Hi, our dealers keep asking for an autonomous mini forklift, so I'd like you to start on one. Their customers are small factories and stores that want pallets and carts moved without a driver. Count on about 300 a year at a middle-of-the-market price. It must take 2,000 kg with the load's centre 325 mm out from the face it stands against. It must also take 1,000 kg on a Euro pallet picked up from its short side, centre at 600 mm. The pallet's openings are 100 mm high and run from 72 to 300 mm either side of centre. Carry pallets at least 90 mm off the floor. Loads stand up to 1.4 m tall, and it still has to see past them. We need 1 m/s empty, 0.8 m/s with the 2,000 kg, and 6 hours on a charge. It then goes to our existing dock, whose two 30 A contacts sit 152 and 192 mm above the floor and need pads of 150 x 21 mm.

Aisles are tight: at most 1,300 mm long when it drives itself, no wider than the 800 mm pallet, through 2.1 m doors, and under 350 kg for goods lifts. Floors are level indoor concrete with hollows of 5 mm. People walk around it, so work to ISO 3691-4, with crush gaps to ISO 13854. A worker must be able to take over by hand. If it dies, one person must get the load down and push the empty truck away.

Dealers service it with hand tools, and changing a worn drive tyre mustn't mean taking the truck apart. We cut, fold and weld steel, with some turning and milling. There's no money for moulds or dies at this volume, and our edge tumbler only takes small pieces.

**Design reasoning**

## What the loads ask

Truck and load weigh 2,300 kg, or 22.6 kN. Two cases govern:

- **2,000 kg at 325 mm** loads the lift, forks and load rollers most.
- **1,000 kg at 600 mm** is lighter, but could lift the drive wheel off the floor.

## Short forks or long ones

Everything ahead of the fork heels takes 495 mm. Forks of 1,150 mm would carry a Euro pallet properly, but make the truck 1,645 mm long against 1,300. I take 750 mm forks, for 1,245 mm in all.

Balance sets that length. The long pallet's centre lies 911 mm from the drive axle at both ends of the lift. The load rollers stand 988 mm from it with the forks down and 932 mm at full lift, so always beyond that centre. At full lift the pallet adds 9,810 × (932 − 911) / 932 = 221 N to the drive tyre. I estimate 2,000 N on it empty, so about 2,200 N bears on it. With 650 mm forks the rollers would stand at 832 mm, and the pallet would take 931 N off the tyre. Such loads go at 0.4 m/s.

A counterbalanced truck needs no rollers under the load. With its axle at the heels of 750 mm forks, 1,300 mm leave 550 behind for a counterweight, and it needs 2,000 × 325 / 550 = 1,182 kg of it. That breaks the mass limit.

## One wheel that drives and steers

Two driven wheels could steer by their speeds, but double the motors, gear cases and brakes. One steered drive wheel also gives a worker a direct tiller. It turns under a crossed roller bearing, with a light sprung caster on each side.

A motor standing above the wheel would block the steering axis. I put it inside the wheel, which leaves a 56 mm bore for the column's cables.

| Axis | Needs | Has |
|---|---|---|
| Drive | 2% rolling resistance: 451 N × 0.105 m = 47 N m | 3.2 N m × 27.5 × 0.95 = 84 N m |
| Steering | tyre scrub: 0.6 × 9 kN × 75 mm / 4 = 101 N m | 1.27 N m × 200 × 0.8 = 203 N m |
| Lift | 22.6 kN, taking the whole truck as lifted | 50 mm bore at 120 bar: 23.6 kN; 27.5 at the relief valve's 140, less friction still to be worked out |

The tyre is rated for 1,000 kg, or 9.8 kN, and carries about 9 kN, 2 of them estimated, so that must be weighed. The steering bearing's static rating is 50.9 kN.

## Lifting heel and tips together

At 24 mm/s the lift needs 22.6 × 0.024 = 0.54 kW. A self-locking screw at 30% efficiency would draw 1.8 kW and need winding down by hand. A 0.8 kW hydraulic pack does the work, and a needle screw lowers the load without power.

The cylinder lifts the fork frame at its drive end. Two bell cranks and two upper links keep it upright. The cranks share one torque tube, so both roller arms swing together. Each crank pushes a rod along its fork, which swings a roller arm down.

- **Rod force:** 6.7 kN at the roller × 140 / 37 = 25 kN. The rod is a 25 mm bar, 631 mm between pins. I estimate that it buckles at 59 kN with its threaded neck, still to be tested.
- **Fork:** a folded channel of 4.76 mm S355, 120 wide and 57 deep. With 2,000 kg spread along the first 650 mm of the forks, bending peaks near 1.75 kN m. Over a section modulus of 7,900 mm³ that is 222 N/mm². The rod's thrust adds 24, so about 245 against a yield of 355. Each lift repeats that, and fatigue has yet to be worked out. The bending includes what the rod adds by running 4 to 17 mm below the channel's centroid.
- **Offset:** the rods run 9 mm inside the forks' middles, so the inner bush at the arm takes two thirds of the force, about 47 N/mm².

## Fingers, people and the moving wall

The housing rises beside a fixed drive cover. As drawn, the cover's edges stay at least 25 mm from the wall through the whole stroke, which is the gap for a finger. Rubber flaps close the gap, and steel shields floor the opening round column and cylinder.

Both stop buttons and the fork-tip bumpers go to a safety relay, with no software between. At 0.06 m/s the truck should stop in 11 mm: 3 to switch, 6 in 0.1 s of delay and 2 of braking. A bumper gives 15 mm.

The tiller springs upright, and in manual mode that brakes the truck. A torque sensor under the column reads the hand, and the steering motor helps.

## How the pieces are made

| Pieces | Material | Process and what it asks |
|---|---|---|
| Deck, walls, cranks, arms | S355 plate | laser and weld; bearing seats and pin holes cut after welding |
| Forks | S355, 4.76 mm | laser and fold; pivots reamed through both flanges |
| Drive cover, screen case | DC01 | laser and fold; large edges brushed while flat, as they don't fit the tumbler |
| Gears, layshaft | 42CrMo4 | turned, hobbed, induction-hardened |
| Gear case, cover and lid | aluminium 6061 | milled from plate, so no casting pattern |
| Pins | C45 or 42CrMo4 | turned, hardened, ground; mostly held by circlips |
| Camera hood | ABS | printed, so no mould |

Bought in are the motors, brake, bearings, wheels, cylinder, power pack, battery, sensors and computer. Hobbing, hardening, grinding and printing have to be bought in too.

## Cables across the lift

Six 6 mm cables lie side by side in one rolling arch of 50 mm radius, between a fixed guide and the lifting wall. The hydraulic hose hangs in a U behind the deck. The drive motor's cables leave the column through a window and have slack for a quarter turn each way.

## Building and servicing it

Build the drive unit from the motor outward and hang it under the deck. Complete the fork frame separately, then pin it to the base. Casters, tiller, covers and battery follow.

To change the tyre, jack the truck up, take off the strap at the motor's end, unplug the motor and unbolt the rim. Its 122 mm bore passes over the motor's end. Two screws release the brake on a dead truck.

## Check against the brief

| Target | Verdict |
|---|---|
| 2,000 kg at 325 mm | To be tested. The roller arm's inner cheek is the tightest: it reaches roughly 260 N/mm² of 355, and a thicker cheek must find room in the fork. The pin between push rod and roller arm is 18 mm thick: 15 kN × 15 mm bends it to about 400 N/mm², where a 16 mm pin would reach 570 |
| 1,000 kg at 600 mm | To be tested. The pallet's centre lies 132 mm inside the steel tips, but only 21 mm inside the rollers at full lift. Stopping from 0.4 m/s in 270 mm needs a tyre grip of about 0.2 |
| Euro pallet, 90 mm off the floor | Met: fork tops go from 85 to 205 mm, which gives 105 mm; with their pins' ends the forks span 159 to 286 mm from centre |
| See past 1.4 m loads | Met: the top lidar's window starts 1,634 mm above the forks |
| 1,300 × 800 mm, 2.1 m doors | Met: 1,245 mm long with the tiller up. About 725 mm wide with casters swung out. The cross shaft ends flush with its bosses, as an end standing 70 mm out could catch a leg. 1,885 mm high at full lift |
| Under 350 kg | Met on a 305 kg estimate, to be weighed |
| 1 m/s empty, 0.8 m/s with 2,000 kg | 0.8 m/s met: 47 N m of 84. 1 m/s met on a new tyre: 2,500 rpm / 27.5 × 0.66 m = 60 m/min. Worn to 200 mm it gives 0.95, so the motor must prove 5% faster when empty, or the gearing change. Stopping distances to be tested |
| 6 hours | Met on an estimated mean draw of 240 W, to be measured: 2,048 Wh × 0.8 / 240 W = 6.8 h, docking with a fifth left. A 30 Ah pack would last 5.1 h; this one has 40 Ah, and lasts the 6 hours up to 273 W. Its cells take about 6 of the case's 10 litres |
| Dock | Met: copper strips of 150 × 21 mm at 152 and 192 mm |
| 5 mm hollows | Met on a new tyre: 5 mm and about 2 of squeeze, of the casters' 12. A worn one needs all 12, so the squeeze must be measured, and the tyre changed sooner if it is more |
| ISO 3691-4 | Missed: at the drive end, lidar and camera act only through the computer. A load on the floor blinds the low lidar at the forks. Safety scanners at both ends must act on the safety relay; how they see past a load has to be worked out. Neither these scanners nor a thicker cheek for the roller arms is in the model that follows, and both hold up its release |
| ISO 13854 | Not shown for fingers at the cover: 25.5 mm against 25 leaves 0.5 for the welds' scatter, so the cover's edge must be cut back. Met for a hand on the turned tiller: 105 mm to the raised housing, against 100, with the steering held to 70° up there. A post 45 mm shorter would leave 65. From right down, the gas spring lifts the tiller with 200 N × 33.5 mm = 6.7 N m, against 4.9 from its weight. Missed for feet under the sinking forks, which aren't guarded. The safety scanners must close the lowering valve while anyone stands beside the load, and their view of both its sides is still to be shown |
| Takeover by hand, tyre change | Met: the servo adds nine times the hand's torque, so 101 N m of scrub asks 10 of the hand. The motor's end reaches 59 mm from the axle, and the rim's bore 61 |
| Dead truck | Lowering and brake release met; the effort to push and steer it to be tested |
| No moulds or dies | Met |
| Middle price | Not costed: parts and hours at 300 a year must be priced before release |

One more trade-off is mine. The caster springs give only 150 N each on a level floor, to keep weight on the drive tyre. An off-centre load can therefore lean the truck, and that needs a test. The casters' tubes reach down to stop their rise at 12 mm, as 20 would let the truck lean over half further. Hollows need 5 mm, tyre wear 5 and the tyre's squeeze about 2, so dealers change the tyre at 200 mm across.

design.py (build123d, millimetres) builds the pieces and their assembly, and ends with product, the parts list, where each made piece names the folder of its shop programs. Its other words: bodies: what moves as one, the first standing still; joins: how the copies of a body hold; joints: a tree, each at 0 in the pose drawn; stops: copies that meet at the end of a range; loops: pins that close a linkage; couples: gears, screws, belts and cables; followers: pushed along until they touch; rolls: how it runs on the floor; springs: their two ends; cables: drawn only; order: each copy with the way it comes from, and how far; show: about six seconds of the product at work; along: threaded on before the wire is fixed; carries: the load of its use; yearly: how many are made in a year; spec: the ratings, loads, sizes and flows of such a product; drives: what moves each axis; tools: tool points with their payload; unit: two parts of one bought reducer or screw. Part 1 of 7:

FILE: design.py
"""Autonomous mini forklift for carts and pallets: 2,000 kg, one steered drive wheel, hydraulic low lift."""
import math
from functools import cache

from build123d import *


# Stock plate and sheet
T1_5, T2, T3, T5, T6, T8, T10, T13, T16, T19 = 1.52, 1.9, 3.04, 4.76, 6.35, 7.94, 9.53, 12.7, 15.88, 19.05
EDGE_BREAK = 0.3  # cut edges that a hand meets are tumbled or brushed to this radius before coating; they are drawn square
SLOT_PLAY = 0.2  # a plate in its slot before welding, each side
PIN_PLAY = 0.05  # a pin in its bush or reamed hole
K5 = 0.012  # a shaft is so much larger than the bearing that is pressed onto it
KEY_PLAY = 0.03  # DIN 6885 keyways in hubs, D10
N7 = 0.02  # a seat is so much smaller than the ring or dowel that is pressed into it
G6 = 0.02  # a fixed axle is so much smaller than the bearing that slides onto it
SIDES = (-1, 1)

# Standard parts
PITCH = {3: 0.5, 4: 0.7, 5: 0.8, 6: 1.0, 8: 1.25, 10: 1.5, 12: 1.0, 18: 1.0, 20: 1.5}  # from M12 up they are fine threads
CLEAR = {3: 3.4, 4: 4.5, 5: 5.5, 6: 6.6, 8: 9, 10: 11}
CAP_HEAD = {3: (5.5, 2.5), 4: (7, 3), 5: (8.5, 4), 6: (10, 5), 8: (13, 6), 10: (16, 8)}  # ISO 4762: head, key
BUTTON_HEAD = {3: (5.7, 2), 4: (7.6, 2.5), 5: (9.5, 3)}  # ISO 7380: head, key
SUNK_KEY = {4: 2.5, 5: 3, 6: 4, 8: 5}  # ISO 10642, head 2.24 d
CIRCLIP = {16: (1.0, 15.2, 1.1), 20: (1.2, 19, 1.3), 25: (1.2, 23.9, 1.3)}  # DIN 471: thickness, groove, groove's width
CLIP_PLAY, CLIP_LAND = 0.4, 1.7  # the play takes the scatter of a welded, coated fork
BEARINGS = {"6002": (15, 32, 9, 20.4), "6204": (20, 47, 14, 28.6), "61912": (60, 85, 13, 70), "61820": (100, 125, 13, 110),
            "NJ202": (15, 35, 11, 21.9), "NJ204": (20, 47, 14, 29.7)}  # bore, outside, width, inner ring
BUSH_OD, BUSH_GRIP = {16: 18, 18: 20, 20: 23, 22: 25, 25: 28}, 0.04  # ISO 3547 wrapped bushes: seat by bore, and their oversize
SPACER_D, SPACER_L, WHEEL_PLAY = 27, 4.5, 1  # an idler wheel with its rings is so much narrower than its welded, coated fork

# Grease nipple, DIN 71412 A
GREASE_NIPPLE_D = 6  # thread, major diameter
GREASE_NIPPLE_DEEP = 5.5  # length of the thread
GREASE_NIPPLE_AF = 7  # hexagon, across flats
GREASE_NIPPLE_BODY = 3  # height of the hexagon
GREASE_NIPPLE_ANGLE = 0  # the head's lean from the thread's axis
GREASE_NIPPLE_Z = 3  # height at which the head's axis leaves the thread's
GREASE_NIPPLE_OUT = 0  # along the head's axis to its foot
GREASE_NIPPLE_HEAD = 6.5  # diameter of the head's bead, which the coupler grips

# Drive unit
WHEEL_D, WHEEL_W, TYRE_BORE, RIM_T, RIM_BORE, RIM_PCD = 210, 75, 150, 7, 122, 138
AXLE_Z = WHEEL_D / 2
MODULE_1, ROTOR_TEETH, FIRST_TEETH = 1, 19, 141
MODULE_2, LAY_TEETH, WHEEL_TEETH = 2, 17, 63
BACKLASH = 0.06  # of a module, off each gear's teeth
LAY_OFFSET = MODULE_2 * (LAY_TEETH + WHEEL_TEETH) / 2
CASE_X, CASE_WALL, CASE_T, CASE_R, GUARD_R, CASE_FOOT_R = -77, 16, 35, 85, 77, 55
YOKE_Z = 268
CASE_TOP_HALF = 72
COVER_T, COVER_DEPTH, COVER_ROOM_R, BEARING_FLOAT = 26, 13, 74, 0.25
COVER_BOSS_D, COVER_BOSS_H, CASE_BEVEL, LID_SCREW_SINK, CHEEK_BEVEL = 50, 4, 6, 4, 4
COVER_SCREWS = [(s * 79.5 * math.cos(math.radians(a)), LAY_OFFSET + 79.5 * math.sin(math.radians(a))) for a in (48, -12) for s in SIDES]
LOW_SCREWS, LOW_SCREW_SINK = [(s * 38, -26) for s in SIDES], 5.4  # they lie under the brake
COVER_DOWELS = [(s * 79.5 * math.cos(math.radians(15)), LAY_OFFSET + 79.5 * math.sin(math.radians(15))) for s in SIDES]
NECK_D, NECK_BORE, NECK_PCD, NECK_SINK = 60, 27, 44, 3
MOTOR_X0 = CASE_X + CASE_WALL - NECK_SINK
GEAR_ROOM_R, PINION_ROOM_R, GREASE_WAY, NIPPLE_AT, VENT_AT = 67, 22, (38, 47), (-40, 100), (-20, 135)
GEAR_LID_X, GEAR_LID_T, GEAR_LID_D, HUB_SEAL, BRAKE_SEAL = CASE_X + CASE_T, 3, 152, (110, 130, 8), (15, 21, 3)  # seals: bore, outside, width
LID_RING_SCREWS = [(72 * math.cos(math.radians(a)), 72 * math.sin(math.radians(a))) for a in range(180, 361, 45)]
LID_TOP_SCREWS = [(48, 66), (24, 108), (-24, 108), (-48, 66)]
WHEEL_GEAR_X, WHEEL_GEAR_W, WHEEL_GEAR_PCD = CASE_X + CASE_WALL + 1, 17, 98
HUB_X, HUB_SHOULDER, HUB_END = WHEEL_GEAR_X + WHEEL_GEAR_W, GEAR_LID_X + GEAR_LID_T + HUB_SEAL[2] + 1.5, WHEEL_W / 2 - RIM_T
LEFT_BEARING_X, RIGHT_BEARING_X = HUB_X + 2, 17
MOTOR_BODY_X, MOTOR_FLOOR_X, MOTOR_X1, MOTOR_D, MOTOR_PCD = -18, -9, 78, 105, 95
STATOR_D, STATOR_X, STATOR_L, ROTOR_D, ROTOR_BORE = 85, 2, 50, 50, 28
STATOR_SEAT = STATOR_D + 0.06  # a gap for retaining compound
LEAD_R, LEAD_ANGLE, LEAD_HOLE = 34, 210, 14  # the motor's leads leave through its cheek, well inside the tyre's rim
SEAL_X, SEAL_RELIEF_D, SEAL_RELIEF, SEAL_LEAD_X, SEAL_LEAD_D, SEAL_LEAD_L = MOTOR_FLOOR_X - 7.5, 36, 2, CASE_X + 13, 22.5, 4  # the shaft's lead-in follows DIN 3760
CHEEK_T, CHEEK_SPIGOT, CHEEK_RISE = 16, 3, 6
YOKE_BLOCK_L, YOKE_BLOCK_H, YOKE_BLOCK_DROP, MOTOR_PLUG_Z, MOTOR_PLUG = 72, 46, 36, YOKE_Z - 15, (44, 24, 20)
STRAP_SCREWS = [(MOTOR_PCD / 2 * math.cos(math.radians(a)), MOTOR_PCD / 2 * math.sin(math.radians(a))) for a in (30, 90, 150)]
STRAP_TOP_SCREWS = [(y, YOKE_Z - AXLE_Z - YOKE_BLOCK_DROP) for y in (22, 0, -22)]
BRAKE_D, BRAKE_L, BRAKE_PCD, BRAKE_DISC_D, RELEASE_PCD, RELEASE_L = 97, 31, 86, 74, 56, 18
ENCODER_D, ENCODER_L, ENCODER_PCD = 56, 12, 46
YOKE_SCREWS = [(CASE_X + CASE_T / 2, y) for y in (-58, -30, 30, 58)] + [(MOTOR_X1 + CHEEK_T / 2, y) for y in (-20, 20)]

# Steering
MODULE_STEER, RING_TEETH, PINION_TEETH, GEARBOX_RATIO = 2.5, 90, 18, 40
RING_W, RING_HUB_D, RING_HUB_H, COLUMN_BORE = 20, 110, 5, 56
SLEW_BORE, SLEW_D, SLEW_H, SLEW_INNER_PCD, SLEW_OUTER_PCD, SLEW_SCREWS, SLEW_SINK = 80, 165, 22, 97, 148, 10, 2
SLEW_Z = YOKE_Z + RING_W + RING_HUB_H
DECK_Z = SLEW_Z + SLEW_H - SLEW_SINK
DECK_TOP = DECK_Z + T19
STEER_X = MODULE_STEER * (RING_TEETH + PINION_TEETH) / 2
GEARBOX_D, GEARBOX_L, GEARBOX_PCD, GEARBOX_PILOT, SERVO_W, SERVO_L = 80, 100, 70, 60, 60, 98
MOTOR_PLATE_SCREWS = [(x, y) for x in (-32, 32) for y in (-43, 43)]
MOTOR_PLATE_DOWELS = [(12, k * 48) for k in SIDES]
PINION_Z, PINION_L, PINION_BORE = YOKE_Z + 1, 31, 20.02
STEER_RANGE, STOP_R, STOP_ANGLE, STOP_BLOCK = 90, 98, 215, 20
STOP_SWING = STEER_RANGE + 12.5  # from the stop screw to the middle of a block
COLUMN_D, COLUMN_WALL, COLUMN_TOP, COLUMN_FLANGE_T, STEM_D = 75, 4, 547, 8, 38
TORQUE_Z, TORQUE_H, TORQUE_FOOT_T, TORQUE_TOP_T, TORQUE_NECK_D, TORQUE_TURN = SLEW_Z + SLEW_H, 30, 8, 10, 86, 180 / SLEW_SCREWS
COLUMN_Z = TORQUE_Z + TORQUE_H + COLUMN_FLANGE_T
COLUMN_WINDOW_Z, COLUMN_WINDOW_D = 385, 32
SKIRT_R, SKIRT_BEND, SKIRT_END, SKIRT_END_HALF, GUARD_SLEEVE_L, GUARD_EDGE_R = 120, 22.5, STEER_X + 50, 61, 38, 105
SKIRT_Z, GUARD_Z = YOKE_Z + 2, DECK_Z - T10 - GUARD_SLEEVE_L  # the gear cover swings under the skirt
GUARD_SCREWS = [(38, k * 20) for k in SIDES]

# Drive base
DECK_HALF, DECK_WAIST, DECK_BACK = 300, 84, 126
RIB_Y, RIB_H, RIB_END_H, HORN_XS = 60, 70, 14, (40, 80)
CRANK_X, PIVOT_Y, CRANK_PIN_Z, LINK_PIN_Z, TOWER_R = 213.5, 25, 181, 398, 24
FORK_GAP_HALF = T16 / 2 + 0.8  # half the gap between two towers or lugs
LUG_OFFSET = FORK_GAP_HALF + T13 / 2
TOWER_XS = [s * CRANK_X + k * LUG_OFFSET for s in SIDES for k in SIDES]
LINK_GRIP = 2 * (FORK_GAP_HALF + T13)
CASTER_X, CASTER_TRAIL, CASTER_D, CASTER_W, CASTER_GAP, CASTER_PLATE_Z, CASTER_PLATE_W = 281, 30, 96, 48, 51, 134, 98
CASTER_TUBE_D, CASTER_TUBE_BORE, CASTER_TUBE_Z, CASTER_TUBE_TOP, KINGPIN_D, CASTER_DROP = 32, 24, 156, 338, 22, 8  # the tube's foot stops the caster's rise at 12
CAP_T, SPRING_D, SPRING_WIRE, SPRING_COILS, SPRING_L, SPRING_FREE, SPRING_SINK, PRESSURE_PITCH = 6, 36, 4.5, 8, 90, 99, 2, 68  # 17 N/mm: 150 N on a level floor, 360 at the top
SPRING_Z = CASTER_TUBE_TOP + CASTER_DROP + CAP_T
PRESSURE_Z = SPRING_Z + SPRING_L - SPRING_SINK
CHARGE_LEAD_HOLES = [(s * 85, -122) for s in SIDES]
TIE_W, TIE_T, TIE_RISE, TIE_NECK = 4.8, 1.2, 104, 26
LOOP_X, LOOP_Y, LOOP_Z, LOOP_H, LOOP_T = -25, -125, 385.5, 27, 10  # the steering's cable loop is tied here
ARCH_CABLES, ARCH_CABLE_D, ARCH_PITCH, ARCH_R, ARCH_TOP = 6, 6, 6.1, 50, 450  # the cables that cross the lift roll in one arch
GUIDE_Y, GUIDE_TOP, GUIDE_CLAMP, WALL_CLAMP = 36, 455, (-265, 379), (-254, 344)
CLAMP_L, CLAMP_T, CLAMP_SCREW_X, CLAMP_SQUEEZE = 55, 12, 22.5, 0.5

# Orange cover and charging contacts
COVER_HALF, COVER_BACK, WING_Y, NOSE_Y, NOSE_HALF, COVER_TOP, WING_HEM, NOSE_HEM, COVER_BEND = 304, 119, -110, -160, 133, 527, 205, 128, 2
FACET_X = NOSE_HALF + WING_Y - NOSE_Y
WING_SCREW, WING_SLOT = (248, 251), 10
MOUTH_HALF, MOUTH_FRONT, MOUTH_KNEE, MOUTH_WIDE, MOUTH_WIDE_Y = 55, -105, -10, FACET_X + 7, 85  # the top's opening for column and cylinder
SHIELD_Z, SHIELD_LAP, SHIELD_HALF, SHIELD_PLAY, SHIELD_SCREW_XS = 519, 10, 298, 4, (49, 71)
FLAP_T, FLAP_FOOT, FLAP_REACH, FLAP_SIDE_X, FLAP_CLIP, FLAP_WALL = 2, 15, 24, 286, 10, 1.5
CHARGE_HALF, CHARGE_TOP, CHARGE_Z, STRIP_PITCH, STRIP_L, STRIP_W, STRIP_SCREW_X = 100, 246, 172, 40, 150, 21, 20
BLOCK_L, BLOCK_W, BLOCK_T, BLOCK_SCREW_X, STRIP_SINK = 167, 81, 12, 25, 1.8
SLEEVE_D, SLEEVE_L, LUG_T, LUG_WASHER_H = 12, 10.5, 1.2, 1.7  # the sleeve stands 0.3 proud of the block
CHARGE_SCREWS = [(s * 92, CHARGE_Z + k * 22) for s in SIDES for k in SIDES]
BLOCK_Y = NOSE_Y - T3
STRIP_Y = BLOCK_Y - BLOCK_T + STRIP_SINK
LUG_Y, LUG_SCREWS = STRIP_Y + SLEEVE_L, [(s * STRIP_SCREW_X, CHARGE_Z + s * STRIP_PITCH / 2) for s in SIDES]

# Tiller
FOOT_Z, BOX_HALF, BOX_FRONT, BOX_BACK, BOX_Z, BOX_TOP = 575, 66, -178, -65, 571, 684
BOX_SCREW_YS = (-155, -85)
HINGE_Y, HINGE_Z, TILLER_RANGE, TILLER_PIN = -140, 730, 75, 16
POST_W, POST_DEPTH, POST_WALL, POST_BACK, POST_Z, POST_TOP = 50, 60, 3, 28, 790, 975
POST_Y = HINGE_Y + POST_BACK - POST_DEPTH / 2
FOOT_GAP, FOOT_TOP, TILLER_HUB_L = 52, 760, 51
CAM_R, CAM_LOW_R, TILLER_STOP_R, TILLER_STOP_ANGLE, TILLER_HUB_D = 38, 35.5, 27, -10, 24
GAS_LOW, GAS_HIGH = (HINGE_Y - 22, HINGE_Z - 26), (HINGE_Y + 6, HINGE_Z + 154)
SWITCH_AT, SWITCH_HOLES = (HINGE_Y + 8, HINGE_Z - 63), [(-11.1, -5.15), (11.1, 5.15)]
HEAD_HALF, HEAD_TOP, HEAD_DEPTH, HEAD_SCREW_X = 54, 1031, 50, 46
HEAD_Z = POST_TOP + T5
HEAD_H = HEAD_TOP - HEAD_Z
HEAD_FRONT = POST_Y - HEAD_DEPTH / 2
LID_SCREWS = [(s * HEAD_SCREW_X, HEAD_H / 2 + k * 15.5) for s in SIDES for k in SIDES]
BAR_Z, BAR_D, BAR_L, GRIP_X, GRIP_L, GRIP_D = 1009, 16, 344, 73, 107.5, 23
THROTTLE_SCREW_X, THROTTLE_LEAD_Y = 8.5, 11.5
LIFT_BUTTON_X, MODE_BUTTON, HORN_BUTTON = -25, (-8, 962), (12, 966)

# Fork frame and housing
FRAME_HALF, FRAME_FRONT, FRAME_BACK, KNEE_Z, FRAME_TOP, TOP_HALF, HOOD_BEND = 282, 150, 317, 638, 797, 254, 10
INNER_FRONT, INNER_BACK = FRAME_FRONT + T13, FRAME_BACK - T13
HEEL_Z, HEEL_STEP, HEEL_TOP, SILL_Z, WALL_Z = 45, 143, 98, 88, 218
HEEL_SLOT_X, HEEL_SLOT_Z, HEEL_SLOT_W, HEEL_SLOT_H = 146, 77, 10, 18
FLANK_ANGLE = math.degrees(math.atan2(FRAME_HALF - TOP_HALF, FRAME_TOP - KNEE_Z))
FORK_W, FORK_SPREAD, FORK_L, FORK_H, FORK_BEND, FORK_END = 120, 325, 750, 57, 9, 1012
CROSS_BAR_T, CROSS_BAR_H = 25, 80
BAR_FRONT = INNER_BACK - CROSS_BAR_T
FORK_X = (FORK_SPREAD + FORK_W) / 2
LOWERED_TOP, STROKE, LIFTED = 85, 120, 25  # the forks stand 25 above their lowest place
FORK_TOP = LOWERED_TOP + LIFTED
EDGE_T, EDGE_R, EDGE_STUD_X, TIP_HALF, TIP_H, TIP_NOSE = 30, 20, 46, 36, 46, 12  # the edge gives 15; the steel nose above it stays 18 behind its face
TIP_LASER, TIP_LASER_SCREW_X, TIP_WINDOW_W = (26, 16, 8), 9, 14
TIP_Y, EDGE_Z = FRAME_BACK + FORK_L - EDGE_T, FORK_TOP - T5 - TIP_H / 2
TIP_LASER_Y = TIP_Y - T3 - 1 - TIP_LASER[1] / 2
CONDUIT_D, CONDUIT_BORE, CONDUIT_Y, CONDUIT_L, CONDUIT_ZS = 6, 4, FRAME_BACK + 8, 680, (FORK_TOP - 17, FORK_TOP - 23.2)
CONDUIT_X = FORK_X + FORK_W / 2 - T5 - CONDUIT_D / 2
FORK_TIE_X, FORK_TIE_Z = 246, FORK_TOP + CROSS_BAR_H + TIE_RISE
CYLINDER_Y, CYLINDER_Z, CYLINDER_CLOSED, CYLINDER_BORE, CYLINDER_ROD, CYLINDER_D, CYLINDER_PIN, PORT_X, PORT_Z = 108, 365, 275, 50, 30, 60, 25, 41, 52
ELBOW_RISE, ELBOW_REACH, ELBOW_LEAN, HOSE_R, HOSE_Z = 26, 24, 30, 39, 280  # the hose hangs in a U behind the deck
HEAD_PIN_Z = CYLINDER_Z + CYLINDER_CLOSED + LIFTED
SPINE_X = 0.5  # the mast lies against the left spine and has 1 of room to the right one
SPINE_GAP, SPINE_Z, SPINE_TOP, SPINE_HOLE, SPINE_EYE, NOSE_LOW, NOSE_HIGH = 57, 500, 791, (235, 570), (274, 740), 615, 715
CYLINDER_GRIP = SPINE_GAP + 2 * T13
BATTERY_X, BATTERY_W, BATTERY_H, TRAY_Z = -55, 260, 260, 197
SLIDE_W, SLIDE_T, SLIDE_L, SLIDE_LEAD, SLIDE_SCREWS, BATTERY_PLAY = 25, 5, 150, 30, (45, 125), 2
SLIDE_XS, SLIDE_Z = [BATTERY_X + s * 95 for s in SIDES], TRAY_Z + T5
BATTERY_Z = SLIDE_Z + SLIDE_T
ROOF_Z = BATTERY_Z + BATTERY_H + BATTERY_PLAY
BATTERY_SCREWS = [(BATTERY_X + s * 100, TRAY_Z - 11) for s in SIDES]
SOCKET_Z = BATTERY_Z + BATTERY_H - 15
PUMP_X, PUMP_Z, PUMP_SCREW_X, FLOW_VALVE_L, LOWERING_Y, LOWERING_HOLE = 143, 375, 28, 32, 120, 14
LIFT_LEAD_AT, LIFT_LEAD_D, ACCESS_D = (-250, 280), 30, 36
REAR_SCREWS = [(s * 265, z) for s in SIDES for z in (500, 630)] + [(x, 785) for x in (-200, 0, 200)] + [(0, 500), (PUMP_X, 201), (201, 350)]
REAR_LIDAR_Z, REAR_LIDAR_W, REAR_LIDAR_WINDOW, SCAN_NOTCH_HALF = 58, 52, 16, 145
DETECTOR_X, DETECTOR_RISE, DETECTOR_L, DETECTOR_WELL = 50, 25, 37, 36  # just over the forks, it faces the edge of a pallet's deck or a cart's shelf
DETECTOR_AT = (DETECTOR_X, FORK_TOP + DETECTOR_RISE)
SKID_Z, SKID_HALF, SKID_TONGUE, SKID_FRONT, SKID_LEG, SKID_TOP = 36.5, 42, 30, 245, 27, 92
PANEL_Y, BUTTON_XS, AERIAL_XS, SIDE_STOP_Z, PANEL_HOLE = 230, (-197, -147, -97), (111, 151), 698, 22.3
SIDE_STOP_X = FRAME_HALF - (SIDE_STOP_Z - KNEE_Z) * math.tan(math.radians(FLANK_ANGLE))
CHARGE_SOCKET_AT, CHARGE_SOCKET, CHARGE_SOCKET_BODY, CHARGE_SOCKET_SCREW_X = (-160, 272), (60, 28, 2.5), (32, 16, 28), 24
PLUG_AT, SHELF_Z, LIFT_SENSOR_AT = (178, 745), 680, (-90, 118)
SHELF_STUDS = [(x, 138) for x in (-103, -62, -48)]
SENSOR_LEAD_HOLE = (LIFT_SENSOR_AT[0], SHELF_Z + 31)

# Lift linkage
CRANK_L, CRANK_LEVER, CRANK_LEVER_ANGLE, CRANK_HUB_D, CRANK_HUB_L, TORQUE_WALL, SHAFT_D = 220, 59.5, -6, 54, 77, 10, 25
TORQUE_BEVEL = 8  # the groove of the butt weld between tube and hub
SHAFT_Z = CRANK_PIN_Z - STROKE / 2 + LIFTED
CRANK_ANGLE = math.degrees(math.asin((SHAFT_Z - CRANK_PIN_Z) / CRANK_L))
SHAFT_Y = PIVOT_Y + CRANK_L * math.cos(math.radians(CRANK_ANGLE))
LINK_Z = LINK_PIN_Z + SHAFT_Z - CRANK_PIN_Z
LINK_PINS = [(PIVOT_Y, CRANK_PIN_Z), (PIVOT_Y, LINK_PIN_Z), (SHAFT_Y, LINK_Z)]
LINK_EYE_R, LINK_WAIST, LINK_SLOT = 22, 20, 126  # the links stay 25 from the ends of their slots, from the rib and from the deck (ISO 13854)
BOSS_D, BOSS_L, LEVER_BOSS_D, LEVER_BOSS_L = 45, 28, 30, 25
BOSS_X = FRAME_HALF - T13
SHAFT_END = BOSS_X + BOSS_L  # flush with its boss, so that it catches no leg
SHAFT_SCREW_X, SHAFT_FLAT, SHAFT_FLAT_W, SHAFT_LEAD = BOSS_X + BOSS_L - 6, 1.5, 7, 0.6
CRANK_END = BOSS_X - 1
ROLLER_D, ROLLER_W, ARM_L, ARM_LEVER, ARM_LEVER_ANGLE, ARM_GAP, ARM_Y = 74, 78, 140, 37, -2, 80, 854  # lowered, the rollers lie 3 behind the tips' rims
ARM_Z = 29 + LIFTED
ARM_ANGLE = math.degrees(math.asin((ARM_Z - ROLLER_D / 2) / ARM_L))
ARM_GRIP = ARM_GAP + 2 * T8
PIVOT_BOSS_D, PIVOT_BOSS_L, PIVOT_COLLAR_D, PIVOT_COLLAR_L = 32, 12, 30, 6.8
ROD_D, ROD_M, ROD_THREAD, EYE_PIN, EYE_W, EYE_L = 25, 20, 50, 18, 26, ARM_GAP - 2  # 25 kN in each rod; it buckles at 59
EYE_PIN_SEAT = EYE_PIN - 2 * PIN_PLAY  # the pin is pressed into the cheeks
CLEVIS_PIN, CLEVIS_W, CLEVIS_H, CLEVIS_GAP, CLEVIS_SLOT, CLEVIS_L = 20, 38, 30, LEVER_BOSS_L + 1, 42, 68


def polar(r, degrees, origin=(0, 0)):
    return origin[0] + r * math.cos(math.radians(degrees)), origin[1] + r * math.sin(math.radians(degrees))


def sockets(pitch, rows):
    """The named sockets of a unit, one for each cable; rows gives their names by the row's place."""
    return {name: ((k - (len(names) - 1) / 2) * pitch, y) for y, names in rows.items() for k, name in enumerate(names)}


LEAD_AT = polar(LEAD_R, LEAD_ANGLE)
ROD_START = polar(CRANK_LEVER, CRANK_ANGLE + CRANK_LEVER_ANGLE - 90, (SHAFT_Y, SHAFT_Z))
ROD_END = polar(ARM_LEVER, 90 - ARM_ANGLE - ARM_LEVER_ANGLE, (ARM_Y, ARM_Z))
ROD_L = math.dist(ROD_START, ROD_END)
ROD_ANGLE = math.degrees(math.atan2(ROD_END[1] - ROD_START[1], ROD_END[0] - ROD_START[0]))
PUSH_ROD_L = round(ROD_L - CLEVIS_SLOT - 3 - EYE_W / 2)
ROLLER_Y = polar(ARM_L, -ARM_ANGLE, (ARM_Y, ARM_Z))[0]
GAS_L = math.dist(GAS_LOW, GAS_HIGH)
GAS_ANGLE = math.degrees(math.atan2(GAS_LOW[1] - GAS_HIGH[1], GAS_LOW[0] - GAS_HIGH[0]))

# Electrical plates but for their screws on the housing's face
STANDOFF_L = 12
GEAR_Y = INNER_FRONT + STANDOFF_L
LEFT_STANDOFFS = [(-229, 598), (-145, 711), (-145, 668), (-96, 727), (-63, 727), (-90, 610), (-90, 555)]
RIGHT_STANDOFFS = [(51, 750), (220, 684), (237, 614), (68, 562)]
EAR = 7  # from a module's side to its screw
COMPUTER = (-146, 550, 136, 96, 55, sockets(19, {-25: ("supply", "bus", "attitude", "battery", "router", "screen", "camera")}))  # x, z, width, height, depth, sockets
ATTITUDE = (-190, 725, 40, 24, 15, sockets(0, {0: ("computer",)}))
CONTACTORS = [(x, z, 46, 42, 55, sockets(26, {-9: ("out", "in"), 11: ("coil", "mirror")})) for x, z in ((92, 575), (172, 575), (92, 627))]
FUSE = (180, 619, 80, 42, 28, sockets(16, {14: ("socket plus", "dock", "converter", "main", "battery plus"), 0: ("drives plus", "switched", "pump plus", "precharged", "precharge"),
                                           -14: ("socket minus", "drives minus", "pump minus", "battery minus")}))
CONVERTER = (165, 668, 76, 52, 30, sockets(15, {12: ("board", "key", "top lidar", "router"), -12: ("relay", "base", "screen", "rear lidar", "supply")}))
SAFETY = (86, 704, 32, 92, 80, sockets(16, {37.5: ("start", "key"), 22.5: ("top stop", "board"), 7.5: ("side stop",), -7.5: ("base", "supply"), -22.5: ("left edge", "right edge"), -37.5: ("coil", "mirror")}))
ROUTER = (165, 735, 84, 56, 28, sockets(19, {-12: ("computer", "top lidar", "rear lidar", "supply")}))
PRECHARGE = (219, 522, 30, 30, 35, sockets(15, {7: ("in", "out"), -7: ("coil",)}))
BOARD_AT, BOARD_L, BOARD_W, BOARD_R, BOARD_T, BOARD_LIFT = (-140, 658), 140, 90, 3, 1.6, 8
BOARD_PLUGS = {name: (15 * (k - 3.5), side * 37) for side, names in ((1, ("supply", "safe", "lift", "start", "key", "load", "left tip", "warning")),
                                                                    (-1, ("pump", "charge", "valve", "precharge", "right tip", "drives", "bus", "computer"))) for k, name in enumerate(names)}
BOARD_HOLES = [(s * (BOARD_L / 2 - 5), k * (BOARD_W / 2 - 5)) for s in SIDES for k in SIDES]

# Units on the deck: x, y, length, width, height, sockets
TRACTION = (-162, -18, 124, 40, 95, sockets(19, {10: ("brake", "stop", "minus", "plus", "24 V", "bus in"), -10: ("U", "V", "W", "encoder", "bus out")}))
STEERING = (-113, -18, 124, 40, 95, sockets(19, {10: ("stop", "minus", "plus", "24 V", "bus in"), -10: ("servo", "encoder", "torque", "tiller", "home")}))
POWER_BLOCK = (-205, -50, 64, 28, 30, sockets(15, {7: ("steering plus", "traction plus", "plus"), -7: ("dock", "traction minus", "steering minus", "minus")}))
SIGNAL_BLOCK = (-240, -50, 64, 28, 30, sockets(15, {7: ("left switch", "traction stop", "steering stop", "stop"), -7: ("right switch", "traction 24 V", "steering 24 V", "24 V")}))

# Mast, screen and sensor head
MAST_Y, MAST_W, MAST_WALL, MAST_Z, MAST_TOP, MAST_BOLT_ZS = 215, 56, 5, 640, 1532, (675, 776)
MAST_SLEEVE_D, MAST_SLEEVE_L = 18, 70
MAST_FRONT = MAST_Y - MAST_W / 2
SCREEN_W, SCREEN_H, SCREEN_DEPTH, SCREEN_Z, VESA = 304, 202, 46, 1403, 75
GLASS_W, GLASS_H, GLASS_ROOM = 272, 160, 1.2
SCREEN_SCREWS = [(s * 16, k * 70) for s in SIDES for k in SIDES]
SCREEN_AERIAL_XS, SCREEN_AERIAL_Y = (-144, 51), 24
COLLAR_Z, COLLAR_SCREW_Z, COLLAR_SCREW_X, FUNNEL_Z, SENSOR_TOP, SENSOR_HALF = 1508, 1519, 16, 1654, 1703, 66.5
COLLAR_HALF = MAST_W / 2 + 0.4 + T2
LIDAR_W, LIDAR_BASE, LIDAR_H, LIDAR_PITCH = 60, 41, 87, 50
CAMERA_X, CAMERA_AT, CAMERA_TILT, CAMERA_L, CAMERA_H, CAMERA_DEPTH, CAMERA_PITCH = -6, (86, 1605), 30, 100, 30, 28, 90
CAMERA_ARM_X, VISOR_Z, VISOR_W, VISOR_H, VISOR_FRONT, VISOR_L, VISOR_BEVEL = 26, 1637, 100, 70, 20, 128, 6
VISOR_SCREWS = [(s * 39, y) for s in SIDES for y in (17, VISOR_L - 22)]
BEACON_Y, VISOR_LEAD_Y = 26, 108  # from the front of the visor

# The load: a two-shelf cart with three cartons
CART_X, CART_Y, CART_L, CART_W, SHELF_T, UPPER_SHELF_Z, LEG_X, LEG_Y, LEG_D, CART_WHEEL_D, CART_LIFT = -16, 580, 1124, 500, 27, 888, 531, 220, 25, 80, 2


# ---------------------------------------------------------------- sketching and placing

WAYS = {"+z": ((1, 0, 0), (0, 0, 1)), "-z": ((1, 0, 0), (0, 0, -1)), "+x": ((0, 1, 0), (1, 0, 0)),
        "-x": ((0, -1, 0), (-1, 0, 0)), "-y": ((1, 0, 0), (0, -1, 0)), "+y": ((-1, 0, 0), (0, 1, 0))}
OUT = {-1: "-x", 1: "+x"}
UP = (Align.CENTER, Align.CENTER, Align.MIN)
DOWN = (Align.CENTER, Align.CENTER, Align.MAX)


def at(x=0, y=0, z=0, way="+z", turn=0):
    """A place whose own z points along way, turned about it."""
    return Location(Plane((x, y, z), *WAYS[way])) * Rot(0, 0, turn)


def placed(piece, places):
    return [place * piece for place in places]


def left_and_right(z):
    """The places of a piece that is drawn for the right, and turned over for the left."""
    return [at(z=z, way="-z", turn=180), at(z=z)]


def ring(diameter, count, start=0):
    return [polar(diameter / 2, start + k * 360 / count) for k in range(count)]


def square(pitch):
    return [(s * pitch / 2, k * pitch / 2) for s in SIDES for k in SIDES]


def both_sides(half):
    """A closed outline from its right half."""
    return half + [(-x, *rest) for x, *rest in reversed(half)]


def rounded(corners):
    """A polygon of corners (x, y) or (x, y, radius)."""
    with BuildSketch() as shape:
        with BuildLine():
            Polyline([c[:2] for c in corners], close=True)
        make_face()
        for x, y, *radius in corners:
            if radius and radius[0]:
                fillet(shape.vertices().sort_by_distance((x, y, 0))[0], radius[0])
    face = shape.face()
    return face if face.normal_at().Z > 0 else -face


def lobes(circles):
    """The outline stretched round circles (x, y, radius), listed anticlockwise."""
    pairs = list(zip(circles, circles[1:] + circles[:1]))
    normals = [math.degrees(math.atan2(b[1] - a[1], b[0] - a[0]) - math.acos((a[2] - b[2]) / math.dist(a[:2], b[:2]))) for a, b in pairs]
    with BuildSketch() as shape:
        with BuildLine():
            for (a, b), before, normal in zip(pairs, normals[-1:] + normals, normals):
                if a[2]:
                    CenterArc(a[:2], a[2], before, (normal - before) % 360)
                Line(polar(a[2], normal, a), polar(b[2], normal, b))
        make_face()
    return shape.face()


def folded(path, thickness, radius):
    """The section of a sheet bent along path, with the metal on its left and that inside radius."""
    heads = [math.degrees(math.atan2(b[1] - a[1], b[0] - a[0])) for a, b in zip(path, path[1:])]
    right, left = [], []
    for point, before, after in zip(path, heads[:1] + heads, heads + heads[-1:]):
        bend = (after - before + 180) % 360 - 180
        radii = (radius + thickness, radius) if bend > 0 else (radius, radius + thickness) if bend < 0 else (0, 0)
        right.append((*point, radii[0]))
        left.append((*polar(thickness / math.cos(math.radians(bend / 2)), before + bend / 2 + 90, point), radii[1]))
    return rounded(right + left[::-1])


def turned(profile):
    """A solid of revolution about z, from its corners (diameter, z) or (diameter, z, chamfer)."""
    with BuildPart() as solid:
        with BuildSketch(Plane.XZ) as section:
            with BuildLine():
                Polyline([(c[0] / 2, c[1]) for c in profile], close=True)
            make_face()
            for d, z, *edge in profile:
                if edge:
                    chamfer(section.vertices().sort_by_distance((d / 2, z, 0))[0], edge[0])
        revolve(axis=Axis.Z)
    return solid.part


@cache
def tapped(d, depth):
    """The room of a blind tapped hole, from z = 0 down: thread, tap drill and point."""
    core = round(d - PITCH[d] + 0.01, 1)
    floor = depth + 2 * PITCH[d]
    return turned([(0, 0), (d, 0), (d, -depth), (core, -depth), (core, -floor), (0, -floor - 0.18 * core)])


@cache
def sunk(d, depth):
    """The room of a countersunk clearance hole, from z = 0 down."""
    return turned([(0, 0), (2.24 * d, 0), (CLEAR[d], (CLEAR[d] - 2.24 * d) / 2), (CLEAR[d], -depth), (0, -depth)])


def spur(module, teeth):
    """An involute gear of 20 degrees, with a tooth on +x."""
    pitch = module * teeth / 2
    base, tip, root = pitch * math.cos(math.radians(20)), pitch + module, pitch - 1.25 * module
    involute = lambda r: math.sqrt((r / base) ** 2 - 1) - math.acos(base / r)
    half = lambda r: math.degrees((math.pi / 2 - BACKLASH) / teeth + involute(pitch) - involute(max(r, base)))
    start = max(base, root)
    with BuildLine() as tooth:
        for s in SIDES:
            ThreePointArc(*[polar(r, s * half(r)) for r in (start, (start + tip) / 2, tip)])
            if start > root:
                Line(polar(root, s * half(root)), polar(start, s * half(start)))
        ThreePointArc(*[polar(tip, s * half(tip)) for s in (-1, 0, 1)])
        ThreePointArc(polar(root, half(root)), polar(root, 180 / teeth), polar(root, 360 / teeth - half(root)))
    face = Face(Wire([edge.rotate(Axis.Z, k * 360 / teeth) for k in range(teeth) for edge in tooth.edges()]))
    return face if face.normal_at().Z > 0 else -face


def meshing(angle, teeth, other_teeth, direction):
    """How far a gear is turned that lies in that direction from one turned by angle."""
    return direction + 180 + 180 / other_teeth - teeth / other_teeth * (angle - direction)


LAY_TURN = meshing(0, WHEEL_TEETH, LAY_TEETH, 90)
ROTOR_TURN = meshing(LAY_TURN, FIRST_TEETH, ROTOR_TEETH, 270)
PINION_TURN = meshing(0, RING_TEETH, PINION_TEETH, 0)


def flat_plate(outline, thickness, holes=()):
    """A plate on z = 0 with through holes (x, y, diameter)."""
    with BuildPart() as plate:
        extrude(outline, thickness)
        for x, y, d in holes:
            with Locations((x, y, thickness)):
                Hole(d / 2)
    return plate.part


def oblong(x0, y0, x1, y1, radius=0):
    return rounded([(x0, y0, radius), (x1, y0, radius), (x1, y1, radius), (x0, y1, radius)])


def tube(outside, bore, length):
    with BuildPart() as piece:
        with BuildSketch():
            Circle(outside / 2)
            if bore:
                Circle(bore / 2, mode=Mode.SUBTRACT)
        extrude(amount=length)
    return piece.part


# ---------------------------------------------------------------- standard parts

def with_socket(body, top, key, depth):
    with BuildPart() as screw:
        add(body)
        with BuildSketch(Plane.XY.offset(top)):
            RegularPolygon(key / 2, 6, major_radius=False)
        extrude(amount=-depth, mode=Mode.SUBTRACT)
    return screw.part


@cache
def make_cap_screw(d, length):
    head, key = CAP_HEAD[d]
    return with_socket(turned([(0, -length), (d, -length, d / 10), (d, 0), (head, 0), (head, d, d / 10), (0, d)]), d, key, 0.55 * d)


@cache
def make_button_screw(d, length):
    head, key = BUTTON_HEAD[d]
    with BuildPart() as screw:
        with BuildSketch(Plane.XZ):
            with BuildLine():
                Polyline((0.22 * head, 0.55 * d), (0, 0.55 * d), (0, -length), (d / 2, -length), (d / 2, 0), (head / 2, 0), (head / 2, 0.08 * d))
                RadiusArc((0.22 * head, 0.55 * d), (head / 2, 0.08 * d), 0.6 * head)
            make_face()
        revolve(axis=Axis.Z)
    return with_socket(screw.part, 0.55 * d, key, 0.35 * d)


@cache
def make_sunk_screw(d, length):
    return with_socket(turned([(0, -length), (d, -length, d / 10), (d, -0.62 * d), (2.24 * d, 0), (0, 0)]), 0, SUNK_KEY[d], 0.4 * d)


@cache
def make_set_screw(d, length):
    return with_socket(turned([(0, -length), (d, -length, d / 10), (d, 0), (0, 0)]), 0, d / 2, 0.5 * d)


def make_tapping_screw():
    with BuildPart() as screw:
        add(turned([(0, -13), (0.7, -13), (3.5, -10.2), (3.5, 0), (6.6, 0), (6.6, 2.9, 1.1), (0, 2.9)]))
        with BuildSketch(Plane.XY.offset(2.9)):
            Rectangle(3.6, 0.8)
            Rectangle(0.8, 3.6)
        extrude(amount=-1.6, mode=Mode.SUBTRACT)
    return screw.part


@cache
def make_nut(d, flats, height):
    with BuildPart() as nut:
        with BuildSketch():
            RegularPolygon(flats / 2, 6, major_radius=False)
            Circle(d / 2, mode=Mode.SUBTRACT)
        extrude(amount=height)
    return nut.part


def make_lock_nut(d, flats, height, overall):
    with BuildPart() as nut:
        add(make_nut(d, flats, height))
        add(turned([(d, height), (0.94 * flats, height), (0.8 * flats, overall), (d, overall)]))  # the nylon ring's collar
    return nut.part


@cache
def make_dowel(d, length):
    return turned([(0, 0), (d, 0, d / 10), (d, length, d / 10), (0, length)])


@cache
def make_circlip(d):
    thickness, groove, _ = CIRCLIP[d]
    with BuildPart() as clip:
        with BuildSketch():
            with Locations((0, 0.5)):
                Circle(groove / 2 + 2.1)
            with Locations((0, -groove / 2 - 1.2)):
                RectangleRounded(11, 4.6, 1)
            Circle(groove / 2, mode=Mode.SUBTRACT)
            Rectangle(3, groove, align=(Align.CENTER, Align.MAX), mode=Mode.SUBTRACT)
            with Locations(*[(s * 3.5, -groove / 2 - 1.4) for s in SIDES]):
                Circle(0.9, mode=Mode.SUBTRACT)
        extrude(amount=thickness)
    return clip.part


@cache
def make_bush(d, length):
    return turned([(d, 0), (BUSH_OD[d] + BUSH_GRIP, 0, 0.4), (BUSH_OD[d] + BUSH_GRIP, length, 0.4), (d, length)])


@cache
def make_inner_ring(number):
    bore, _, width, inner = BEARINGS[number]
    return turned([(bore, 0, 0.3), (inner, 0), (inner, width), (bore, width, 0.3)])


@cache
def make_outer_ring(number):
    _, outside, width, inner = BEARINGS[number]
    return turned([(inner + 0.6, 0), (outside, 0, 0.3), (outside, width, 0.3), (inner + 0.6, width)])


@cache
def make_key(width, length):
    """DIN 6885 A; it lies along x, with its underside on z = 0."""
    with BuildPart() as key:
        with BuildSketch():
            SlotOverall(length, width)
        extrude(amount=width)
        chamfer(key.faces().sort_by(Axis.Z)[0].edges() + key.faces().sort_by(Axis.Z)[-1].edges(), 0.3)
    return key.part


def key_seat(floor, z):
    """The place of a key in a shaft along z, with the keyway's floor at that x."""
    return at(floor, 0, z, "+x", 90)


def keyway(width, length):
    with BuildPart() as room:
        with BuildSketch():
            SlotOverall(length, width)
        extrude(amount=width)
    return room.part


def make_hexagon_bolt():
    with BuildPart() as bolt:
        with BuildSketch():
            RegularPolygon(8, 6, major_radius=False)
        extrude(amount=6.4)
        add(turned([(0, -100), (10, -100, 0.6), (10, 0), (0, 0)]))
    return bolt.part


def pin_length(d, grip):
    return grip + 2 * (CLIP_PLAY + CIRCLIP[d][2] + CLIP_LAND)


def clipped_pin(d, grip):
    """A pin about its middle, grooved for a DIN 471 circlip on each side of its grip."""
    _, groove, width = CIRCLIP[d]
    near, end, outside = grip / 2 + CLIP_PLAY, pin_length(d, grip) / 2, d - PIN_PLAY
    half = [(outside, near), (groove, near), (groove, near + width), (outside, near + width), (outside, end, 0.6), (0, end)]
    return turned(half + [(c[0], -c[1], *c[2:]) for c in reversed(half)])


def clips(x, y, z, grip):
    """The places of a pin's two circlips."""
    return [at(x + s * (grip / 2 + CLIP_PLAY), y, z, OUT[s]) for s in SIDES]


def spacer(length):
    return turned([(20.2, 0), (SPACER_D, 0, 0.3), (SPACER_D, length, 0.3), (20.2, length)])


def make_spacer_ring():
    return spacer(SPACER_L)


def wheel_seat(gap):
    """From the middle of a fork of that gap to either bearing of its wheel."""
    return (gap - WHEEL_PLAY) / 2 - SPACER_L - BEARINGS["6204"][2]


def in_fork(xs, y, z, distance):
    """The places on both sides of each fork's middle, facing outward."""
    return [at(x + k * distance, y, z, OUT[k]) for x in xs for k in SIDES]


def bearing_wheel(d, width, gap):
    """A polyurethane wheel on a steel core, about its middle, bored for two 6204 bearings."""
    seat = wheel_seat(gap)
    half = [(40, seat), (47 - N7, seat), (47 - N7, width / 2, 0.5), (d - 18, width / 2), (d - 18, width / 2 - 0.6), (d - 16, width / 2 - 0.6), (d - 16, width / 2), (d, width / 2, 2)]
    return turned(half + [(c[0], -c[1], *c[2:]) for c in reversed(half)])


def lip_seal(bore, outside, width):
    """Its back lies on z = 0, and its open side faces the grease."""
    wall, back = (outside - bore) / 5, width / 4
    return turned([(bore, back / 2), (bore + wall, 0), (outside, 0, 0.3), (outside, width), (outside - wall, width), (outside - wall, back),
                   (bore + 1.6 * wall, back), (bore + 1.3 * wall, width - back / 2), (bore, width - back)])


def make_grease_nipple():
    lean = math.radians(GREASE_NIPPLE_ANGLE)
    along = (math.sin(lean), 0, math.cos(lean))
    with BuildPart() as nipple:
        Cylinder(GREASE_NIPPLE_D / 2, GREASE_NIPPLE_DEEP, align=(Align.CENTER, Align.CENTER, Align.MAX))
        chamfer(nipple.edges().group_by(Axis.Z)[0], 0.6)
        with BuildSketch():
            RegularPolygon(GREASE_NIPPLE_AF / 2, 6, major_radius=False, rotation=30)  # a flat faces +x
        extrude(amount=GREASE_NIPPLE_BODY)
        with BuildSketch(Plane(origin=(0, 0, GREASE_NIPPLE_Z), x_dir=(along[2], 0, -along[0]), z_dir=(0, -1, 0))):  # half the head
            f = GREASE_NIPPLE_OUT
            Polygon((0, 0), (3, 0), (3, f), (2.45, f + 1.4), (2.45, f + 2.8), (GREASE_NIPPLE_HEAD / 2, f + 3.8), (GREASE_NIPPLE_HEAD / 2, f + 4.9), (1.6, f + 7.5), (0, f + 7.5), align=None)
        revolve(axis=Axis((0, 0, GREASE_NIPPLE_Z), along))
        with Locations(Plane(origin=(0, 0, GREASE_NIPPLE_Z), x_dir=(along[2], 0, -along[0]), z_dir=along).offset(GREASE_NIPPLE_OUT + 7.5)):
            Cylinder(1, 1, mode=Mode.SUBTRACT)
            with Locations((0, 0, -0.9)):
                Sphere(0.9)  # the ball that closes it
        with Locations((0, 0, -GREASE_NIPPLE_DEEP)):
            Cylinder(1.25, GREASE_NIPPLE_DEEP + GREASE_NIPPLE_Z, align=(Align.CENTER, Align.CENTER, Align.MIN), mode=Mode.SUBTRACT)
    return nipple.part


def make_grease_vent():
    with BuildPart() as vent:
        with BuildSketch():
            RegularPolygon(3.5, 6, major_radius=False)
        extrude(amount=3)
        add(turned([(0, -5.5), (6, -5.5, 0.5), (6, 6, 0.6), (0, 6)]))
        Hole(1.25)
    return vent.part

# ---------------------------------------------------------------- drive base

DECK_FRONT = WING_Y + T2 + T6
DECK_NOSE = NOSE_Y + T2 + T6
HOME_AT = polar(STOP_R, STOP_ANGLE)
PRESSURE_BOLTS = [(s * CASTER_X, -CASTER_TRAIL + k * PRESSURE_PITCH / 2) for s in SIDES for k in SIDES]
DRIVE_SCREWS = [(x, y + k * (length / 2 + EAR)) for x, y, length, *_ in (TRACTION, STEERING, POWER_BLOCK, SIGNAL_BLOCK) for k in SIDES]


def make_deck():
    with BuildPart() as deck:
        with BuildSketch():
            add(rounded(both_sides([(CHARGE_HALF + 10, DECK_NOSE, 5), (CHARGE_HALF + 60, DECK_FRONT, 10), (DECK_HALF, DECK_FRONT, 10),
                                    (DECK_HALF, 60, 10), (DECK_HALF - 20, DECK_WAIST, 10), (50 + DECK_BACK - DECK_WAIST, DECK_WAIST, 20), (50, DECK_BACK, 5)])))
            with Locations(*[(x, PIVOT_Y) for x in TOWER_XS]):
                Rectangle(T13 + 0.7, 2 * (TOWER_R + SLOT_PLAY), mode=Mode.SUBTRACT)
            with Locations(*[(s * (CASTER_X + 20), -CASTER_TRAIL) for s in SIDES]):
                SlotCenterToCenter(40, CASTER_TUBE_D + 2 * SLOT_PLAY, mode=Mode.SUBTRACT)
            Circle(RING_HUB_D / 2 + 3, mode=Mode.SUBTRACT)
            with Locations((STEER_X, 0)):
                Circle(GEARBOX_D / 2 + 2, mode=Mode.SUBTRACT)
            with Locations(*CHARGE_LEAD_HOLES):
                Circle(10, mode=Mode.SUBTRACT)
            for d, places in ((5, ring(SLEW_OUTER_PCD, SLEW_SCREWS) + DRIVE_SCREWS), (12.5, [HOME_AT]),
                              (8, PRESSURE_BOLTS + [(STEER_X + x, y) for x, y in MOTOR_PLATE_SCREWS]), (6 - N7, [(STEER_X + x, y) for x, y in MOTOR_PLATE_DOWELS])):
                with Locations(*places):
                    Circle(d / 2, mode=Mode.SUBTRACT)
        extrude(amount=T19)
        Cylinder(SLEW_D / 2 + 0.05, SLEW_SINK, align=UP, mode=Mode.SUBTRACT)  # pilot of the steering bearing
        Cylinder(SLEW_D / 2 - 20, SLEW_SINK + 1, align=UP, mode=Mode.SUBTRACT)  # clears its inner ring
    return deck.part


def make_deck_rib():
    """It is low under the links, and its two horns carry the finger shields."""
    half, top, (inner, outer) = CRANK_X + LUG_OFFSET, SHIELD_Z - DECK_TOP, HORN_XS
    with BuildPart() as rib:
        extrude(rounded(both_sides([(half, 0), (half, RIB_END_H, 5), (CRANK_X - 40, RIB_END_H, 20), (outer, RIB_H, 20), (outer, top, 2), (inner, top, 2), (inner, RIB_H, 10)])), T16)
        with Locations(*[at(s * x, top, T16 / 2, "+y") for s in SIDES for x in SHIELD_SCREW_XS]):
            add(tapped(5, 11), mode=Mode.SUBTRACT)
    return rib.part


def make_tower():
    """Both pivots of the parallelogram lie in one plate."""
    span = LINK_PIN_Z - CRANK_PIN_Z
    return flat_plate(lobes([(0, 0, TOWER_R), (0, span, TOWER_R)]), T13, [(0, 0, 20), (0, span, 20)])


def make_cylinder_lug():
    rib, foot = RIB_Y + T16 - CYLINDER_Y, DECK_TOP - CYLINDER_Z
    return flat_plate(rounded([(rib, foot), (DECK_BACK - CYLINDER_Y - 2, foot), (28, -12, 10), (28, 26, 22), (rib, 26)]), T13, [(0, 0, CYLINDER_PIN)])


def make_caster_gusset():
    tube_side = CASTER_X - CASTER_TUBE_D / 2
    return flat_plate(rounded([(tube_side, CASTER_TUBE_Z + 5), (tube_side, DECK_Z), (tube_side - 70, DECK_Z), (tube_side - 70, DECK_Z - 20, 5),
                               (tube_side - 26, CASTER_TUBE_Z + 50, 20), (tube_side - 26, CASTER_TUBE_Z + 5, 5)]), T10)


def make_caster_tube():
    length, seat = CASTER_TUBE_TOP - CASTER_TUBE_Z, BUSH_OD[KINGPIN_D]
    return turned([(CASTER_TUBE_BORE, 20), (seat, 20), (seat, 0, 0.5), (CASTER_TUBE_D, 0, 0.5), (CASTER_TUBE_D, length, 0.5), (seat, length, 0.5), (seat, length - 20), (CASTER_TUBE_BORE, length - 20)])


def make_wing_bracket():
    return flat_plate(oblong(-15, -14, 15, DECK_TOP - WING_SCREW[1] - 8, 4), T6, [(0, 0, 4)])


def make_charge_bracket():
    with BuildPart() as bracket:
        add(flat_plate(oblong(-CHARGE_HALF - 4, NOSE_HEM + 2, CHARGE_HALF + 4, DECK_TOP - 8, 4), T6, [(x, z, 4) for x, z in CHARGE_SCREWS]))
        extrude(oblong(-82, CHARGE_Z - 34, 82, CHARGE_TOP + 40, 8), T6, mode=Mode.SUBTRACT)
    return bracket.part


def make_steering_stop():
    return flat_plate(oblong(-STOP_BLOCK / 2, -STOP_BLOCK / 2, STOP_BLOCK / 2, STOP_BLOCK / 2, 2), T19)


def make_motor_plate():
    with BuildPart() as plate:
        add(flat_plate(oblong(-46, -57, 46, 57, 10), T10, [(x, y, CLEAR[8]) for x, y in MOTOR_PLATE_SCREWS] + [(x, y, CLEAR[6]) for x, y in ring(GEARBOX_PCD, 4)]
                       + [(x, y, 5) for x, y in GUARD_SCREWS] + [(x, y, 6 + N7) for x, y in MOTOR_PLATE_DOWELS]))
        with Locations((0, 0, T10)):
            CounterBoreHole(26, GEARBOX_PILOT / 2 + 0.05, 3.5)  # the pinion passes, the gearbox's pilot seats
    return plate.part


def make_gear_skirt():
    """One half of the wall round both steering gears, about its middle height. It stands 5 to 9 off the ring's teeth: no finger gets in."""
    corners = [polar(SKIRT_R / math.cos(math.radians(SKIRT_BEND / 2)), 180 - (k + 0.5) * SKIRT_BEND) for k in range(6)]
    path = [(-SKIRT_R, 0), *corners, (SKIRT_R * math.sqrt(2) - SKIRT_END_HALF, SKIRT_END_HALF), (SKIRT_END, SKIRT_END_HALF), (SKIRT_END, 0)]
    with BuildPart() as skirt:
        extrude(folded(path, T3, 4), (DECK_Z - SKIRT_Z) / 2, both=True)
    return skirt.part


def make_pinion_guard():
    """It covers the mesh from below, and comes off to grease the teeth."""
    half = SKIRT_END_HALF + T3
    with BuildPart() as guard:
        add(flat_plate(oblong(GUARD_EDGE_R - 12, -half, SKIRT_END + T3, half, 7), T2, [(STEER_X + x, y, CLEAR[5]) for x, y in GUARD_SCREWS]))
        Cylinder(GUARD_EDGE_R, T2, align=UP, mode=Mode.SUBTRACT)
    return guard.part


def make_guard_sleeve():
    return tube(10, 6, GUARD_SLEEVE_L)


def make_tie_post():
    """About the neck that takes its tie."""
    neck, notch = TIE_NECK / 2, TIE_W / 2 + 1
    return flat_plate(rounded(both_sides([(neck + 3, -TIE_RISE), (neck + 3, -notch), (neck, -notch), (neck, notch), (neck + 3, notch), (neck + 3, 14, 4)])), T5)


def make_loop_post():
    """An arm on a leg, about the place of its tie."""
    foot, half, notch = DECK_TOP - LOOP_Z, LOOP_H / 2, TIE_W / 2 + 1
    return flat_plate(rounded([(-30, foot), (-10, foot), (-10, -half - 3, 3), (-notch, -half - 3), (-notch, -half), (notch, -half), (notch, -half - 3), (12, -half - 3, 4),
                               (12, half + 3, 4), (notch, half + 3), (notch, half), (-notch, half), (-notch, half + 3), (-30, half + 3, 4)]), T5)


def make_loop_guide():
    """About its clamp. The lift's cables roll up its face, and leave under it beside its leg."""
    foot, top, half = DECK_TOP - GUIDE_CLAMP[1], GUIDE_TOP - GUIDE_CLAMP[1], CLAMP_L / 2
    return flat_plate(rounded([(-33, foot), (-20, foot), (-20, -9, 4), (half, -9, 3), (half, top, 5), (-33, top, 5)]), T5, [(s * CLAMP_SCREW_X, 0, 4) for s in SIDES])


def make_loop_clamp():
    """A saddle that stands on y = 0 and squeezes the cables side by side."""
    half, room, deep = CLAMP_L / 2, ARCH_CABLES * ARCH_PITCH / 2, ARCH_CABLE_D - CLAMP_SQUEEZE
    with BuildPart() as clamp:
        extrude(rounded(both_sides([(room, deep, 2), (room, 0), (half, 0), (half, CLAMP_T, 1)])), T13 / 2, both=True)
        with Locations(*[at(s * CLAMP_SCREW_X, CLAMP_T, 0, "+y") for s in SIDES]):
            Hole(CLEAR[4] / 2)
    return clamp.part


def make_cable_tie(width, cable):
    """Drawn round a post of that width, whose back lies on y = 0, and round the cables on its face."""
    with BuildPart() as tie:
        extrude(oblong(-width / 2 - TIE_T, -TIE_T, width / 2 + TIE_T, T5 + cable + TIE_T, TIE_T), TIE_W / 2, both=True)
        extrude(oblong(-width / 2, 0, width / 2, T5 + cable), TIE_W / 2, both=True, mode=Mode.SUBTRACT)
        with Locations((0, -TIE_T, 0)):
            Box(6, 4, 6, align=(Align.CENTER, Align.MAX, Align.CENTER))  # ratchet head
    return tie.part
